**Background**

Equine dentists numb the nerves beside the back teeth before drawing them. An ordinary dental syringe is too short: the hand ends up between the horse's front teeth. We need a reusable three-ring cartridge syringe with a long reach, worked by two fingers and the thumb of one hand.

**Goals**

- Reach at least 220 mm from the needle mount to the fingers.
- Be no thicker than 12.5 mm over the front 60 mm, or 22 mm anywhere ahead of the grip.
- Inject, and draw back to check for blood, with at least 40 mm of the cartridge in view.
- Reload beside the animal in gloves, without tools or loose parts. Opening takes 30 N at most.
- Keep the cartridge in place when the horse throws its head.
- Finger and thumb openings of at least 20 mm.
- Mass up to 220 g.

**Constraints**

- Cartridges to ISO 11499, 9.0 mm across with a 6.85 mm bore: 2.2 ml (75 to 77.5 mm long) and 1.8 ml (63 to 65 mm). Stoppers need up to 30 N to start and 20 N to keep moving.
- Needle mount to ISO 9997: M6 x 0.75, 5 mm long.
- Withstand 100 N of thumb push or pull, and a 20 N knock on the needle mount from any side, without permanent bending.
- Steam sterilising at 134 °C. The user takes it apart with simple hand tools and brushes every passage.
- Fit, assembled but unloaded, in a cassette 350 x 90 x 30 mm inside.
- 600 a year, at a works cost of no more than 160 euros.
- The maker is a surgical instrument works with forging, wire erosion, machining, grinding, heat treatment, joining, polishing and laser marking. Regular suppliers provide castings, mouldings, springs, bar, tube and fasteners.

## Design

**What the cartridge and the mouth ask**

The cartridge's 6.85 mm bore has an area of 37 mm², so 2.2 ml needs a 60 mm stroke. The liquid stays in glass, rubber and needle, so the metal needs no seals that steam could attack.

The knock sets the bending load. With a 250 mm reach, 20 N gives 5,000 N·mm at the grip. The cassette would allow more reach, but each millimetre adds bending and mass. At 250 mm the syringe is 309 mm long with the plunger forward.

**Getting the cartridge in**

A side-loading barrel is simple, but its opening must be as wide and long as the cartridge. Only end pressure then keeps the glass in when the horse throws its head. A screw-off barrel encloses the glass, but is a loose part at every reload.

I hinge the barrel near its rear end. It folds at least 105° either way, and the cartridge slides into the open mouth. The barrel is 11 mm outside and 9.3 mm inside, with one window. The window shows its full width over 42.5 mm and leaves the rest of the wall to carry bending.

One chamber serves both cartridges. A second barrel for 1.8 ml would repeat the most worked piece, against the cost target, so a plain 12 mm spacer goes in behind the short cartridge.

**A lock that also holds the glass**

An outside collar could lock the hinge, but the cartridges vary by 2.5 mm and would need a second spring. A taper seat would remove all play, but would stop the lock from following the cartridge's length.

I use a sprung sleeve on the syringe's axis. Its nose enters the barrel's mouth by 5.5 mm and bears on the glass or spacer. The longest cartridge pushes it back 2.5 mm and still leaves 3 mm engaged.

Pulling the plunger back 75 mm brings its collar to the floor of a recess in the sleeve. Another 7.5 mm withdraws the sleeve until its tail meets the cap. The harpoon's point then lies 3.5 mm inside the recess, clear of the swinging rim. So far there is no separate catch.

**The spring against the stopper**

A stopper that needs 30 N to start pulls the glass back against the sleeve. The lock lets go after 5.5 mm of its 7.5 mm travel. A spring that reaches only 30 N at full travel is below 30 N at that point, so drawing back could open the breech. I put the safe lock before the light pull. To meet both, a catch must stop the sleeve short of leaving the barrel until the user frees it, so that a spring under 30 N at full travel will do. How far the glass may then shift on the needle has to be worked out.

The spring has 1.2 mm wire, 12.5 mm outside diameter and 5.5 active coils. With a shear modulus of 70 GPa its rate is 70,000 × 1.2⁴ / (8 × 11.3³ × 5.5) = 2.3 N/mm. From 31 mm free it gives 25 N at its fitted 20 mm and 42 N at 12.5 mm. The 25 N exceeds a moving stopper's 20 N. With the shortest cartridge, a 30 N start moves the sleeve 2.1 mm and leaves 3.4 mm engaged.

**Hinge loads**

A knock in the plane of folding acts 80 mm ahead of the pivots, and the sleeve resists it only 6.3 mm behind them. The mouth carries 20 × 80 / 6.3 = 254 N, and each pivot screw 137 N. A knock square to that plane is held mainly by the two screws, which bear on the barrel's walls 10.15 mm apart: 20 × 80 / 10.15 = 158 N each. That is 33 MPa of shear on a 2.47 mm journal. A 100 N thumb push puts only 50 N on each.

The screws sit in a fork with two ears, 17 mm across. The fork is brazed into a 19 mm head, and the screw heads stay within the head's diameter.

**Plunger**

The rod is 4.9 mm ground 316, running with 0.1 mm of play in the hub and sleeve. The harpoon is hardened 420, so that its ground edges last. Its barbs pull the stopper and its 5.8 mm collar pushes it. It screws into the rod and can be replaced.

**From head to fingers**

Carrying a full 22 mm body back to the grip would be stiff. With a 1 mm wall, though, the 129 mm between cap and hub would weigh 67 g against 27 g for a 9.5 mm tube, and take the syringe from 198 g to about 238 g. I choose the 9.5 mm tube with a 1 mm wall. Its section modulus is 51 mm³, so the knock gives 97 MPa, against about 170 MPa at yield for soft low-carbon 304.

**Making 600 a year**

A cast grip would need a die, paid for by only 600 grips a year. The cost target favours bar and tube: turned pieces with a few milled flats, slots and saddles. One ring, turned from tube, serves both fingers and the thumb.

Rings are TIG welded into shallow saddles. Tube, cap, hub, fork and head are joined with cadmium-free silver braze, with sockets 0.1 mm over size. These pieces are low-carbon 304. Passivation uses citric acid, because nitric acid would attack the braze. The set screw is bought, and the spring is coiled from 301 wire.

**Taking it apart**

The thumb stem unscrews from the rod. Head and cap join by an M16 x 1 thread, with a pilot to centre them and a dog-point set screw to stop them turning. With the head off, rod, sleeve and spring come out in front. The tube's 7.5 mm bore opens at full size into the cap and through a funnel into the hub's guide, so a brush and rinse water can pass.

**Order of assembly**

1. Weld the finger rings to the hub and the thumb ring to its stem.
2. Braze hub, tube and cap together, and the fork into the head, both located from the set screw's holes.
3. Put sleeve and spring into the head from behind, screw it onto the cap and fit the set screw.
4. Screw the harpoon into the rod, feed the rod in from the front and screw on the thumb stem.
5. Slide spacer and barrel over the rod, then fit the pivot screws with steam-proof thread locker.

**Check against the brief**

- Reach: met, 250 mm to the hub and 244.5 mm to the front of the finger rings.
- Thickness: met, 11 mm over the front 60 mm and 19 mm at most ahead of the grip.
- Cartridge in view: met, 42.5 mm at full window width. The front 11 mm or so stays hidden.
- Injecting and drawing back: met by calculation for stroke and stopper forces; the harpoon's grip is to be tested, and the glass's shift on the needle is still open. A full pull strips the stopper off.
- Reloading without tools: met; in gloves, to be tested. Without loose parts: met for 2.2 ml, missed for 1.8 ml, which needs the spacer. I ask the buyer: may it stay, or is a separate 1.8 ml syringe, with a shorter barrel and rod, worth the cost?
- Opening force: missed, 42 N against 30 N. It takes a second hand on the barrel, and nothing latches the plunger back, so it must be eased forward.
- Cartridge retention: met; the barrel and locked sleeve enclose it, and the window is 7.1 mm wide inside against 9.0 mm of glass.
- Openings: met, 23 mm.
- Mass: met, 198 g.
- Cartridge lengths: met at nominal sizes. The shortest just meets the resting sleeve and is not pressed by it, so tolerances can leave it slightly loose. Before release the chamber must be made shallower by their sum.
- Needle mount: met, M6 x 0.75 and 5 mm long, including 1.2 mm of thread relief.
- Strength: thumb push and pull met by calculation. The highest stress outside the spring is about 120 MPa, in the thumb ring under a 100 N pull. The knock is met by calculation as far as the hub. What it puts on the finger rings and their welds depends on the hold and is to be tested, as are the brazes. If the rings alone hold a sideways knock, each takes 20 × 258.5 / 46 = 112 N, over twice its share of a thumb push. Their stress at that load must be worked out first, and their section thickened if it passes 170 MPa.
- Sterilising: to be tested, chiefly the thread locker.
- Cleaning: met, with 4 and 5 mm spanners and a 1.5 mm hexagon key.
- Cassette: met, 309 x 74 x 19 mm with the plunger forward.
- Cost: not costed. Stock bar and tube, one ring size and the spacer serve it.

One weakness remains. The lock's running fits let the nipple's tip move about 0.7 mm each way. The play lets the sleeve follow the cartridge. Whether the needle can still be aimed well stays open until the trial in gloves; if not, the fits must be tightened.

**Still to do**

The model below has neither the catch nor its lighter spring.

1. Design both to suit the shift the glass is allowed, make the chamber shallower, work out the finger rings' stress under a sideways knock, and cost the syringe with these changes; release waits for this.
2. Try reloading, aiming and drawing back in gloves, and test the harpoon's grip, the knock on finger rings, welds and brazes, and the thread locker in steam; release waits for these too.
3. Settle the spacer with the buyer; the 2.2 ml size can go ahead without it.

design.py (build123d, millimetres) builds the pieces and their assembly, and ends with product, the parts list, where each made piece names the folder of its shop programs. Its other words: bodies: what moves as one, the first standing still; joins: how the copies of a body hold; joints: a tree, each at 0 in the pose drawn; after: joints that move first; holds_by: the pair that keeps a setting, or hand, or load; lifted: off the floor for this move; stops: copies that meet at the end of a range; followers: pushed along until they touch; springs: their two ends; order: each copy with the way it comes from, and how far; show: about six seconds of the product at work; stands: false if it is held, hung or bolted down; comes_out: pulls right out; yearly: how many are made in a year; spec: the ratings, loads, sizes and flows of such a product; turn: leaves its place by turning.

FILE: design.py
"""Extended three-ring cartridge syringe: breech loading, with a sprung locking sleeve and a harpoon."""
from math import asin, atan2, degrees, hypot, radians, sin, tan

from build123d import *


# Pieces on the syringe's axis lie along their own z, from the end nearest the needle; their y is up.
REACH = 250
LOCK_FIT, PILOT_FIT, ROD_FIT, BRAZE_FIT = 0.03, 0.06, 0.1, 0.1  # play on the diameter
EDGE, LEAD_IN = 0.3, 0.2

# Barrel
NIPPLE_D, NIPPLE_PITCH, NIPPLE_L = 6, 0.75, 5
NIPPLE_RELIEF_D, NIPPLE_RELIEF_L, NIPPLE_CHAMFER = 5, 1.2, 0.6  # room for the threading tool
BARREL_D, BARREL_L, NOSE_R = 11, 86.5, 1
CHAMBER_D, CHAMBER_L = 9.3, 80.5  # takes the ISO 11499 cartridge of 2.2 ml, 9.0 x 75 to 77.5
SPACER_D, SPACER_L = 9.1, 12  # goes in behind the ISO 11499 cartridge of 1.8 ml, 9.0 x 63 to 65
CRIMP_SEAT_D, CRIMP_SEAT_L, NEEDLE_HOLE_D = 9, 2, 2
WINDOW_FROM, WINDOW_TO, WINDOW_SILL, WINDOW_R = 22.5, 65, 3, 8  # between the centres of its end radii
PIVOT_AT = 80
PIVOT_HOLE_D = 2.5

# Fork and pivot screws
FORK_AT, FORK_D, FORK_FLANGE_L = 77, 17, 1
EAR_L, EAR_W, EAR_GAP = 11, 9, 11.1
FORK_SPIGOT_L = 6
FORK_L = EAR_L + FORK_FLANGE_L + FORK_SPIGOT_L
SCREW_SEAT_D, SCREW_SEAT_AT = 4.3, 8.1
SCREW_HEAD_D, SCREW_HEAD_H, SCREW_DOME_H, SCREW_CROWN_D = 3.8, 1.3, 0.6, 2
KEY_AF, KEY_DEPTH, KEY_PILOT_DEPTH = 1.5, 0.9, 1.1  # socket for an ISO 2936 key
SCREW_D, SCREW_PITCH, SCREW_THREAD_L, SCREW_CHAMFER = 3, 0.35, 2.5, 0.25
SCREW_RELIEF_D, SCREW_RELIEF_L = 2.5, 0.9
JOURNAL_D, SCREW_L = PIVOT_HOLE_D - LOCK_FIT, SCREW_SEAT_AT - CHAMBER_D / 2  # through the barrel's whole wall

# Head and cap
HEAD_AT = FORK_AT + EAR_L + FORK_FLANGE_L
HEAD_D, HEAD_L, HEAD_CHAMFER, HEAD_EASE_L, SEAM_CHAMFER = 19, 25, 1, 1.2, 0.4
HAIRLINES_AT, HAIRLINE_DEPTH, HAIRLINE_W = (11, 17), 0.1, 0.4
HEAD_BORE_D, HEAD_THREAD_L = 15, 10.5
CAP_L, CAP_LAND_L, CAP_END_D = 7, 2.5, 14.5
CAP_SPIGOT_L, PILOT_D, PILOT_L = 18.5, HEAD_BORE_D - PILOT_FIT, 11  # centres the head before the thread bites
CAP_THREAD_D, CAP_PITCH, CAP_RELIEF_D, CAP_RELIEF_L, CAP_CHAMFER = 16, 1, 14.6, 1.5, 0.5
POCKET_D, POCKET_L, CAP_SOCKET_L = 13, 19.5, 5
CAP_AT = HEAD_AT + HEAD_L - CAP_SPIGOT_L
SET_D, SET_PITCH, SET_L, SET_KEY_DEPTH, DOG_D, DOG_L = 3, 0.5, 3, 1.2, 2, 1  # ISO 4028 M3 x 3
SET_AT, DOG_HOLE_D = 98, 2.1  # on the underside; the dog locks and clocks the head

# Tube and grip
TUBE_D = 9.5
TUBE_BORE_D, SOCKET_D, HUB_SOCKET_L, GUIDE_D = 7.5, TUBE_D + BRAZE_FIT, 8, 5
TUBE_AT = HEAD_AT + HEAD_L + CAP_L - CAP_SOCKET_L
TUBE_L = REACH + HUB_SOCKET_L - TUBE_AT
HUB_D, HUB_L, HUB_CHAMFER, HUB_SADDLE = 19, 17, 2, 0.5
RING_D, RING_BORE_D, RING_W, RING_CROWN_R, RING_EDGE_R = 28, 23, 5, 4, 0.5
RING_OFFSET = HUB_D / 2 - HUB_SADDLE + RING_D / 2
STEM_AT = REACH + HUB_L
STEM_D, STEM_L, STEM_SADDLE, STEM_CHAMFER = 7.5, 15, 1, 0.6
THUMB_OFFSET = STEM_L - STEM_SADDLE + RING_D / 2
STEM_SOCKET_L, STEM_THREAD_L, STEM_HOLE_L = 3, 10, 11.5  # the socket takes the rod at its full diameter

# Plunger
ROD_D = GUIDE_D - ROD_FIT
ROD_THREAD_L, ROD_HOLE_L = 7, 10
STUD_D, STUD_PITCH, STUD_L, STUD_RELIEF_D, STUD_RELIEF_L, STUD_CHAMFER = 4, 0.7, 5.8, 3, 1.1, 0.5
FLATS_AT, FLATS_AF, FLATS_L = 245, 4, 6  # for a spanner of 4, clear of the hub once the plunger is drawn back
HARPOON_AT, BLADE_L, BLADE_T = 9.5, 5, 1
POINT_ANGLE, BEVEL_ANGLE, BARB_D, NECK_D, NECK_L = 30, 40, 3, 1.8, 2
COLLAR_D, COLLAR_L, COLLAR_AF = 5.8, 2.5, 5  # enters the cartridge's 6.85 bore; flats for a spanner of 5
SHANK_D, SHANK_PITCH, SHANK_L, SHANK_RELIEF_D, SHANK_RELIEF_L = 3, 0.5, 6, 2.3, 1
HARPOON_L = BLADE_L + COLLAR_L + SHANK_L
ROD_AT = HARPOON_AT + BLADE_L + COLLAR_L
ROD_L = STEM_AT + STEM_SOCKET_L - ROD_AT  # to the shoulder of its stud

# Breech lock
SLEEVE_D = CHAMBER_D - LOCK_FIT  # one diameter runs in both fork and barrel
SLEEVE_AT, SLEEVE_TRAVEL = 81, 7.5
RECESS_D, RECESS_L = 6.2, 11  # keeps the harpoon outside the barrel's swing, even with the ring let go
FLANGE_D, FLANGE_L, TAIL_D = 12.5, 1.2, 9.5
SPRING_D, SPRING_WIRE, SPRING_COILS, SPRING_FREE_L = 12.5, 1.2, 5.5, 31  # 25 N at rest, over a moving stopper's drag; 42 N unlocked
SPRING_AT = FORK_AT + FORK_L
FLANGE_FROM = SPRING_AT - FLANGE_L - SLEEVE_AT
SPRING_L = CAP_AT + POCKET_L - SPRING_AT
SLEEVE_L = CAP_AT + POCKET_L - SLEEVE_TRAVEL - SLEEVE_AT
STROKE = SLEEVE_AT + RECESS_L - ROD_AT + SLEEVE_TRAVEL
SPACER_AT = SLEEVE_AT - SPACER_L
SPACER_IN, SPACER_OUT = BARREL_L - CHAMBER_L + CRIMP_SEAT_L - SPACER_AT, BARREL_L - SPACER_AT
THROAT = FORK_AT + EAR_L - PIVOT_AT
SWING = round(180 - degrees(atan2(FORK_D / 2, THROAT) + asin(BARREL_D / 2 / hypot(FORK_D / 2, THROAT))))

AXIS_H = HEAD_D / 2
UP = (Align.CENTER, Align.CENTER, Align.MIN)
DOWN = (Align.CENTER, Align.CENTER, Align.MAX)


def rim(piece, d, z):
    """The circular edge of diameter d at height z."""
    circles = piece.edges().filter_by(GeomType.CIRCLE)
    return circles.filter_by(lambda e: abs(e.radius - d / 2) + abs(e.arc_center.Z - z) < 1e-4)


def make_barrel():
    with BuildPart() as barrel:
        Cylinder(NIPPLE_D / 2, NIPPLE_L - NIPPLE_RELIEF_L, align=UP)
        Cylinder(NIPPLE_RELIEF_D / 2, NIPPLE_L, align=UP)
        with Locations((0, 0, NIPPLE_L)):
            Cylinder(BARREL_D / 2, BARREL_L - NIPPLE_L, align=UP)
        chamfer(rim(barrel, NIPPLE_D, 0), NIPPLE_CHAMFER)
        fillet(rim(barrel, BARREL_D, NIPPLE_L), NOSE_R)
        with Locations((0, 0, BARREL_L)):
            CounterBoreHole(NEEDLE_HOLE_D / 2, CRIMP_SEAT_D / 2, CHAMBER_L)
            Hole(CHAMBER_D / 2, CHAMBER_L - CRIMP_SEAT_L)
        chamfer(rim(barrel, CHAMBER_D, BARREL_L), LEAD_IN)
        with BuildSketch(Plane.YZ):  # window
            SlotCenterPoint((WINDOW_SILL + WINDOW_R, (WINDOW_FROM + WINDOW_TO) / 2), (WINDOW_SILL + WINDOW_R, WINDOW_TO), 2 * WINDOW_R)
        extrude(amount=BARREL_D, both=True, mode=Mode.SUBTRACT)
        with Locations(Plane((0, 0, PIVOT_AT), z_dir=(1, 0, 0))):
            Hole(PIVOT_HOLE_D / 2)
    return barrel.part


def make_spacer():
    with BuildPart() as spacer:
        Cylinder(SPACER_D / 2, SPACER_L, align=UP)
        Hole(RECESS_D / 2)
        chamfer(spacer.edges().filter_by(GeomType.CIRCLE), LEAD_IN)
    return spacer.part


def make_fork():
    with BuildPart() as fork:
        with BuildSketch():  # ears
            Circle(FORK_D / 2)
            Rectangle(FORK_D, EAR_W, mode=Mode.INTERSECT)
            Rectangle(EAR_GAP, FORK_D, mode=Mode.SUBTRACT)
        extrude(amount=EAR_L)
        with Locations((0, 0, EAR_L)):
            Cylinder(FORK_D / 2, FORK_FLANGE_L, align=UP)
            Cylinder((HEAD_BORE_D - BRAZE_FIT) / 2, FORK_L - EAR_L, align=UP)
        chamfer(rim(fork, HEAD_BORE_D - BRAZE_FIT, FORK_L), EDGE)
        with Locations((0, 0, FORK_L)):  # guide for the sleeve, and a seat for its flange
            CounterBoreHole(CHAMBER_D / 2, POCKET_D / 2, FLANGE_L)
        with Locations(*[Plane((side * FORK_D / 2, 0, PIVOT_AT - FORK_AT), z_dir=(side, 0, 0)) for side in (1, -1)]):
            CounterBoreHole(SCREW_D / 2, SCREW_SEAT_D / 2, FORK_D / 2 - SCREW_SEAT_AT, FORK_D / 2)
    return fork.part


def make_pivot_screw():
    """The head bears on z = 0 and the journal points down."""
    with BuildPart() as screw:
        with BuildSketch(Plane.XZ):  # domed head
            with BuildLine():
                brim, crown = (SCREW_HEAD_D / 2, SCREW_HEAD_H - SCREW_DOME_H), (SCREW_CROWN_D / 2, SCREW_HEAD_H)
                Polyline(crown, (0, SCREW_HEAD_H), (0, 0), (SCREW_HEAD_D / 2, 0), brim)
                TangentArc(crown, brim, tangent=(1, 0))
            make_face()
        revolve(axis=Axis.Z)
        Cylinder(SCREW_RELIEF_D / 2, SCREW_RELIEF_L, align=DOWN)
        with Locations((0, 0, -SCREW_RELIEF_L)):
            Cylinder(SCREW_D / 2, SCREW_THREAD_L - SCREW_RELIEF_L, align=DOWN)
        chamfer(rim(screw, SCREW_D, -SCREW_THREAD_L), SCREW_CHAMFER)
        Cylinder(JOURNAL_D / 2, SCREW_L, align=DOWN)
        with Locations((0, 0, SCREW_HEAD_H)):
            Hole(KEY_AF / 2, KEY_PILOT_DEPTH)
        with BuildSketch(Plane.XY.offset(SCREW_HEAD_H)):
            RegularPolygon(KEY_AF / 2, 6, major_radius=False)
        extrude(amount=-KEY_DEPTH, mode=Mode.SUBTRACT)
    return screw.part


def make_set_screw():
    """The shoulder bears on z = 0 and the dog points down."""
    with BuildPart() as screw:
        Cylinder(SET_D / 2, SET_L - DOG_L, align=UP)
        chamfer(rim(screw, SET_D, SET_L - DOG_L), EDGE)
        Cylinder(DOG_D / 2, DOG_L, align=DOWN)
        with BuildSketch(Plane.XY.offset(SET_L - DOG_L)):
            RegularPolygon(KEY_AF / 2, 6, major_radius=False)
        extrude(amount=-SET_KEY_DEPTH, mode=Mode.SUBTRACT)
    return screw.part


def make_head():
    with BuildPart() as head:
        Cylinder(HEAD_D / 2, HEAD_L - HEAD_EASE_L, align=UP)
        chamfer(rim(head, HEAD_D, 0), HEAD_CHAMFER)
        with Locations((0, 0, HEAD_L)):
            Cone(HEAD_D / 2, HEAD_D / 2 - SEAM_CHAMFER, HEAD_EASE_L, align=DOWN)
            CounterBoreHole(HEAD_BORE_D / 2, CAP_THREAD_D / 2, HEAD_THREAD_L)
        with BuildSketch(Plane.XZ):  # fine lines round the head
            with Locations(*[(HEAD_D / 2, z) for z in HAIRLINES_AT]):
                Rectangle(2 * HAIRLINE_DEPTH, HAIRLINE_W)
        revolve(axis=Axis.Z, mode=Mode.SUBTRACT)
        with Locations(Plane((0, -HEAD_D / 2, SET_AT - HEAD_AT), z_dir=(0, -1, 0))):
            Hole(SET_D / 2, HEAD_D / 2)
    return head.part


def make_cap():
    with BuildPart() as cap:
        Cylinder(PILOT_D / 2, PILOT_L, align=UP)
        Cylinder(CAP_RELIEF_D / 2, CAP_SPIGOT_L, align=UP)
        with Locations((0, 0, PILOT_L)):
            Cylinder(CAP_THREAD_D / 2, CAP_SPIGOT_L - PILOT_L - CAP_RELIEF_L, align=UP)
        with Locations((0, 0, CAP_SPIGOT_L)):
            Cylinder(HEAD_D / 2, CAP_LAND_L, align=UP)
        with Locations((0, 0, CAP_SPIGOT_L + CAP_LAND_L)):
            Cone(HEAD_D / 2, CAP_END_D / 2, CAP_L - CAP_LAND_L, align=UP)
        chamfer(rim(cap, PILOT_D, 0), EDGE)
        chamfer(rim(cap, CAP_THREAD_D, PILOT_L), CAP_CHAMFER)
        chamfer(rim(cap, HEAD_D, CAP_SPIGOT_L), SEAM_CHAMFER)
        with Locations((0, 0, CAP_SPIGOT_L + CAP_L)):  # the tube's whole bore opens into the pocket, to be brushed and to drain
            CounterBoreHole(TUBE_BORE_D / 2, SOCKET_D / 2, CAP_SOCKET_L)
        with Locations(-Plane.XY):
            Hole(POCKET_D / 2, POCKET_L)
        with Locations(Plane((0, -PILOT_D / 2, SET_AT - CAP_AT), z_dir=(0, -1, 0))):
            Hole(DOG_HOLE_D / 2, PILOT_D / 2)
    return cap.part


def make_tube():
    with BuildPart() as tube:
        Cylinder(TUBE_D / 2, TUBE_L, align=UP)
        Hole(TUBE_BORE_D / 2)
    return tube.part


def make_hub():
    with BuildPart() as hub:
        Cylinder(HUB_D / 2, HUB_L, align=UP)
        chamfer(hub.edges().filter_by(GeomType.CIRCLE), HUB_CHAMFER)
        with Locations(-Plane.XY):
            CounterBoreHole(GUIDE_D / 2, SOCKET_D / 2, HUB_SOCKET_L)
        chamfer(rim(hub, GUIDE_D, HUB_SOCKET_L), (TUBE_BORE_D - GUIDE_D) / 2)  # funnel for rod and rinse water
        with Locations((RING_OFFSET, 0, HUB_L / 2), (-RING_OFFSET, 0, HUB_L / 2)):  # saddles for the finger rings
            Torus(RING_D / 2 - RING_CROWN_R, RING_CROWN_R, rotation=(90, 0, 90), mode=Mode.SUBTRACT)
    return hub.part


def make_ring():
    with BuildPart() as ring:
        with BuildSketch(Plane.XZ) as band:
            with Locations((RING_D / 2 - RING_CROWN_R, 0)):
                Circle(RING_CROWN_R)
            with Locations((RING_BORE_D / 2, 0)):
                Rectangle(RING_CROWN_R, RING_W, align=(Align.MIN, Align.CENTER), mode=Mode.INTERSECT)
            fillet(band.vertices().filter_by(lambda v: abs(v.Y) > RING_EDGE_R), RING_EDGE_R)
        revolve(axis=Axis.Z)
    return ring.part


def make_stem():
    with BuildPart() as stem:
        Cylinder(STEM_D / 2, STEM_L, align=UP)
        chamfer(rim(stem, STEM_D, 0), EDGE)
        chamfer(rim(stem, STEM_D, STEM_L), STEM_CHAMFER)
        with Locations(-Plane.XY):
            CounterBoreHole(STUD_D / 2, GUIDE_D / 2, STEM_SOCKET_L, STEM_THREAD_L)
            Hole((STUD_D - STUD_PITCH) / 2, STEM_HOLE_L)
        with Locations((0, 0, THUMB_OFFSET)):  # saddle for the thumb ring
            Torus(RING_D / 2 - RING_CROWN_R, RING_CROWN_R, rotation=(90, 0, 0), mode=Mode.SUBTRACT)
    return stem.part


def make_rod():
    with BuildPart() as rod:
        Cylinder(ROD_D / 2, ROD_L, align=UP)
        chamfer(rim(rod, ROD_D, ROD_L), LEAD_IN)
        with Locations((0, 0, ROD_L)):
            Cylinder(STUD_RELIEF_D / 2, STUD_RELIEF_L, align=UP)
        with Locations((0, 0, ROD_L + STUD_RELIEF_L)):
            Cylinder(STUD_D / 2, STUD_L - STUD_RELIEF_L, align=UP)
        chamfer(rim(rod, STUD_D, ROD_L + STUD_L), STUD_CHAMFER)
        with Locations((0, 0, FLATS_AT - ROD_AT)), GridLocations(FLATS_AF + ROD_D, 0, 2, 1):
            Box(ROD_D, ROD_D, FLATS_L, mode=Mode.SUBTRACT)
        with Locations(-Plane.XY):
            CounterBoreHole((SHANK_D - SHANK_PITCH) / 2, SHANK_D / 2, ROD_THREAD_L, ROD_HOLE_L)
    return rod.part


def make_harpoon():
    with BuildPart() as harpoon:
        Cylinder(BARB_D / 2, BLADE_L - NECK_L, align=UP)
        Cylinder(NECK_D / 2, BLADE_L, align=UP)
        Box(2 * BARB_D, BLADE_T, BLADE_L, align=UP, mode=Mode.INTERSECT)
        with BuildSketch(Plane.XY.offset(BLADE_L)) as bevels:  # both edges are ground from both sides
            x, y = BLADE_L * tan(radians(POINT_ANGLE)), BLADE_L * sin(radians(POINT_ANGLE)) * tan(radians(BEVEL_ANGLE))
            Polygon((x, 0), (0, y), (-x, 0), (0, -y))
        loft([Vertex(0, 0, 0), bevels.sketch.face()], mode=Mode.INTERSECT)
        with Locations((0, 0, BLADE_L)):  # collar: pushes the stopper and pulls the sleeve
            Cylinder(COLLAR_D / 2, COLLAR_L, align=UP)
        chamfer(rim(harpoon, COLLAR_D, BLADE_L), EDGE)
        Box(2 * COLLAR_D, COLLAR_AF, HARPOON_L, align=UP, mode=Mode.INTERSECT)
        with Locations((0, 0, HARPOON_L)):
            Cylinder(SHANK_RELIEF_D / 2, SHANK_L, align=DOWN)
            Cylinder(SHANK_D / 2, SHANK_L - SHANK_RELIEF_L, align=DOWN)
        chamfer(rim(harpoon, SHANK_D, HARPOON_L), EDGE)
    return harpoon.part


def make_sleeve():
    with BuildPart() as sleeve:
        Cylinder(SLEEVE_D / 2, FLANGE_FROM, align=UP)
        with Locations((0, 0, FLANGE_FROM)):
            Cylinder(FLANGE_D / 2, FLANGE_L, align=UP)
            Cylinder(TAIL_D / 2, SLEEVE_L - FLANGE_FROM, align=UP)
        chamfer(rim(sleeve, SLEEVE_D, 0) + rim(sleeve, TAIL_D, SLEEVE_L), EDGE)
        with Locations(-Plane.XY):
            CounterBoreHole(GUIDE_D / 2, RECESS_D / 2, RECESS_L)
    return sleeve.part


def make_spring():
    with BuildPart() as spring:
        Cylinder(SPRING_D / 2, SPRING_L, align=UP)
        Hole(SPRING_D / 2 - SPRING_WIRE)
    return spring.part


def on_axis(x):
    """Lays a round piece along the syringe, x from the nipple's tip."""
    return Plane((x, 0, AXIS_H), x_dir=(0, 1, 0), z_dir=(1, 0, 0)).location


if __name__ == "__main__":
    ring, screw = make_ring(), make_pivot_screw()
    assembly = Compound(children=[
        on_axis(REACH) * make_hub(),  # Hub-1
        *[Pos(REACH + HUB_L / 2, side * RING_OFFSET, AXIS_H) * ring for side in (-1, 1)],  # Finger ring
        on_axis(TUBE_AT) * make_tube(),  # Tube-1
        on_axis(CAP_AT) * make_cap(),  # Cap-1
        on_axis(HEAD_AT) * make_head(),  # Head-1
        on_axis(FORK_AT) * make_fork(),  # Fork-1
        Pos(SET_AT, 0, AXIS_H - PILOT_D / 2) * Rot(180, 0, 0) * make_set_screw(),  # Set screw-1
        *[Pos(PIVOT_AT, side * SCREW_SEAT_AT, AXIS_H) * Rot(-side * 90, 0, 0) * screw for side in (-1, 1)],  # Pivot screw
        on_axis(0) * make_barrel(),  # Barrel-1
        on_axis(SPACER_AT) * make_spacer(),  # Spacer-1
        on_axis(SLEEVE_AT) * make_sleeve(),  # Locking sleeve-1
        on_axis(SPRING_AT) * make_spring(),  # Spring-1
        on_axis(ROD_AT) * make_rod(),  # Plunger rod-1
        on_axis(HARPOON_AT) * make_harpoon(),  # Harpoon-1
        on_axis(STEM_AT) * make_stem(),  # Thumb stem-1
        Pos(STEM_AT + THUMB_OFFSET, 0, AXIS_H) * ring,  # Thumb ring-1
    ])


def piece(folder, grade, finish, *threads):
    return {"folder": folder, "material": f"stainless steel {grade}", "finish": finish, "threads": list(threads)}


def thread(male, d, pitch, start, end):
    """Runs between two points, or two heights on the piece's axis."""
    start, end = (p if isinstance(p, list) else [0, 0, p] for p in (start, end))
    return {"male": male, "d": d, "pitch": pitch, "from": start, "to": end}


# Welded and brazed pieces are of the low-carbon grade 304L, listed as 304
SATIN, MIRROR, PLAIN = "brushed stainless steel", "polished stainless steel", "stainless steel"
FRONT, REAR = [-1, 0, 0], [1, 0, 0]

product = {
    "name": "Extended three-ring cartridge syringe",
    "yearly": 600,

    "pieces": {
        "Hub": piece("hub", 304, SATIN),
        "Finger ring": piece("ring", 304, SATIN),
        "Tube": piece("tube", 304, SATIN),
        "Cap": piece("cap", 304, SATIN, thread(True, CAP_THREAD_D, CAP_PITCH, PILOT_L, CAP_SPIGOT_L - CAP_RELIEF_L)),
        "Head": piece("head", 304, SATIN, thread(False, CAP_THREAD_D, CAP_PITCH, HEAD_L, HEAD_L - HEAD_THREAD_L),
                      thread(False, SET_D, SET_PITCH, *[[0, -d / 2, SET_AT - HEAD_AT] for d in (HEAD_D, HEAD_BORE_D)])),
        "Set screw": {"bought": "dog-point set screw ISO 4028 M3x3, stainless A4", "material": "stainless steel 316", "finish": PLAIN,
                      "threads": [thread(True, SET_D, SET_PITCH, SET_L - DOG_L, 0)]},
        "Fork": piece("fork", 304, MIRROR, *[
            thread(False, SCREW_D, SCREW_PITCH, *[[side * x, 0, PIVOT_AT - FORK_AT] for x in (SCREW_SEAT_AT, EAR_GAP / 2)]) for side in (1, -1)]),
        "Pivot screw": piece("pivot_screw", 316, MIRROR, thread(True, SCREW_D, SCREW_PITCH, -SCREW_RELIEF_L, -SCREW_THREAD_L)),
        "Barrel": piece("barrel", 304, MIRROR, thread(True, NIPPLE_D, NIPPLE_PITCH, 0, NIPPLE_L - NIPPLE_RELIEF_L)),
        "Spacer": piece("spacer", 304, PLAIN),
        "Locking sleeve": piece("sleeve", 316, MIRROR),
        "Spring": {"folder": "spring", "material": "stainless spring steel 301", "finish": PLAIN},
        "Plunger rod": piece("rod", 316, PLAIN, thread(False, SHANK_D, SHANK_PITCH, 0, ROD_THREAD_L),  # cold-drawn bar
                             thread(True, STUD_D, STUD_PITCH, ROD_L + STUD_RELIEF_L, ROD_L + STUD_L)),
        "Harpoon": piece("harpoon", 420, PLAIN, thread(True, SHANK_D, SHANK_PITCH, HARPOON_L - SHANK_L + SHANK_RELIEF_L, HARPOON_L)),
        "Thumb stem": piece("stem", 304, SATIN, thread(False, STUD_D, STUD_PITCH, STEM_SOCKET_L, STEM_THREAD_L)),
        "Thumb ring": piece("ring", 304, SATIN),
    },
    "bodies": {
        "frame": ["Hub-1"],
        "barrel": ["Barrel-1"],
        "spacer": ["Spacer-1"],
        "sleeve": ["Locking sleeve-1"],
        "plunger": ["Plunger rod-1", "Harpoon-1", "Thumb stem-1", "Thumb ring-1"],
    },
    # For cleaning, the thumb stem unscrews, then the head once its set screw is backed off: rod, sleeve and spring come out in front
    "joins": [
        # TIG welds, dressed to blend the rings in; their fillets are left undrawn
        ["Finger ring-1", "Hub-1", "weld"], ["Finger ring-2", "Hub-1", "weld"], ["Thumb ring-1", "Thumb stem-1", "weld"],
        # torch brazed with nickel-bearing, cadmium-free silver (ISO 17672 Ag 450), on a mandrel, and dressed flush;
        # the jigs clock rings and fork from the set screw's holes
        ["Tube-1", "Hub-1", "solder"], ["Tube-1", "Cap-1", "solder"], ["Fork-1", "Head-1", "solder"],
        # steam-proof thread locker that a key can break; the threads carry the load
        ["Pivot screw-1", "Fork-1", "glue"], ["Pivot screw-2", "Fork-1", "glue"],
    ],
    "joints": [
        {"name": "plunger", "type": "turn-slide", "on": "frame", "moves": "plunger", "at": [REACH, 0, AXIS_H], "axis": REAR,
         "range": {"slide": [0, STROKE], "turn": [-180, 180]}, "holds_by": "hand", "lifted": True},
        # the round sleeve is also free to turn, which does nothing
        {"name": "lock", "type": "slide", "on": "frame", "moves": "sleeve", "at": [HEAD_AT, 0, AXIS_H], "axis": REAR,
         "range": [0, SLEEVE_TRAVEL]},
        {"name": "breech", "type": "hinge", "on": "frame", "moves": "barrel", "at": [PIVOT_AT, 0, AXIS_H], "axis": [0, 1, 0],
         "range": [-SWING, SWING], "after": {"plunger.slide": STROKE}, "holds_by": ["Locking sleeve-1", "Barrel-1"], "lifted": True},
        # the spacer lies free in the chamber as a cartridge does, and is left out for the long one
        {"name": "spacer", "type": "slide", "on": "barrel", "moves": "spacer", "at": [SPACER_AT, 0, AXIS_H], "axis": REAR,
         "range": [SPACER_IN, SPACER_OUT], "after": {"plunger.slide": STROKE, "breech": 90}, "comes_out": True, "holds_by": "hand", "lifted": True},
    ],
    "followers": [{"joint": "lock", "between": ["Locking sleeve-1", "Harpoon-1"], "toward": -1}],
    "stops": [
        {"joint": "plunger.slide", "at": 0, "between": ["Thumb stem-1", "Hub-1"]},
        {"joint": "plunger.slide", "at": STROKE, "between": ["Harpoon-1", "Locking sleeve-1"]},  # with the sleeve down on the cap
        {"joint": "lock", "at": SLEEVE_TRAVEL, "between": ["Locking sleeve-1", "Cap-1"]},
        {"joint": "lock", "at": 0, "between": ["Locking sleeve-1", "Fork-1"]},
        {"joint": "breech", "at": -SWING, "between": ["Barrel-1", "Fork-1"]},
        {"joint": "breech", "at": SWING, "between": ["Barrel-1", "Fork-1"]},
        {"joint": "spacer", "at": SPACER_IN, "between": ["Spacer-1", "Barrel-1"]},
    ],
    "springs": [{"copy": "Spring-1", "from": ["sleeve", [SPRING_AT, 0, AXIS_H]], "to": ["frame", [SPRING_AT + SPRING_L, 0, AXIS_H]]}],
    "order": [
        {"put": ["Hub-1"]},
        {"put": ["Finger ring-1"], "from": [0, -1, 0], "travel": 20},
        {"put": ["Finger ring-2"], "from": [0, 1, 0], "travel": 20},
        {"put": ["Tube-1"], "from": FRONT, "travel": 30},
        {"put": ["Cap-1"], "from": FRONT, "travel": 20},
        {"group": "head", "steps": [
            {"put": ["Head-1"]},
            {"put": ["Fork-1"], "from": FRONT, "travel": 20},
            {"put": ["Locking sleeve-1"], "from": REAR, "travel": 40},
            {"put": ["Spring-1"], "from": REAR, "travel": 30}]},
        {"put": ["@head"], "from": FRONT, "travel": 40},  # screwed on
        {"put": ["Set screw-1"], "from": [0, 0, -1], "travel": 10},
        {"group": "plunger", "steps": [
            {"put": ["Plunger rod-1"]},
            {"put": ["Harpoon-1"], "from": FRONT, "travel": 15}]},
        {"put": ["@plunger"], "from": FRONT, "travel": 210},
        {"group": "thumb", "steps": [
            {"put": ["Thumb stem-1"]},
            {"put": ["Thumb ring-1"], "from": REAR, "travel": 15}]},
        {"put": ["@thumb"], "from": REAR, "travel": 20},
        {"put": ["Spacer-1"], "from": FRONT, "travel": 80},
        {"put": ["Barrel-1"], "from": FRONT, "travel": 90},
        {"put": ["Pivot screw-1"], "from": [0, -1, 0], "travel": 10},
        {"put": ["Pivot screw-2"], "from": [0, 1, 0], "travel": 10},
    ],
    "show": [
        {"move": {"plunger.slide": STROKE}, "seconds": 1},  # unlock
        {"move": {"breech": 90}, "seconds": 0.8},
        {"move": {"spacer": SPACER_OUT}, "seconds": 0.5},  # open for the cartridge
        {"move": {"spacer": 0}, "seconds": 0.5},
        {"move": {"breech": 0}, "seconds": 0.8},
        {"move": {"plunger.slide": 55}, "seconds": 0.6},  # lock, and seat the harpoon
        {"move": {"plunger.slide": 60}, "seconds": 0.5},  # aspirate
        {"move": {"plunger.slide": 0}, "seconds": 1.8, "steady": True},  # inject
    ],
    "stands": False,  # held in the hand
    "spec": {  # no flows: the liquid stays inside the disposable cartridge and needle
        "size": [309, 74, 19],
        "grams": 198,
        "mates": [["Barrel-1", "M6x0.75"]],
        "work": [{"drive": "plunger.slide", "by": "finger", "out": "plunger.slide", "travel": 60, "newtons": 30}],
        "loads": [  # a thumb's full force, and a knock at the nipple from the side and from above
            {"joint": "plunger.slide", "newtons": 100},
            {"on": "Barrel-1", "newtons": 100, "way": FRONT, "at": [BARREL_L - CHAMBER_L, 0, AXIS_H]},
            *[{"on": "Barrel-1", "newtons": 20, "way": way, "at": [NIPPLE_L, 0, AXIS_H]} for way in ([0, 1, 0], [0, 0, -1])]],
    },
}
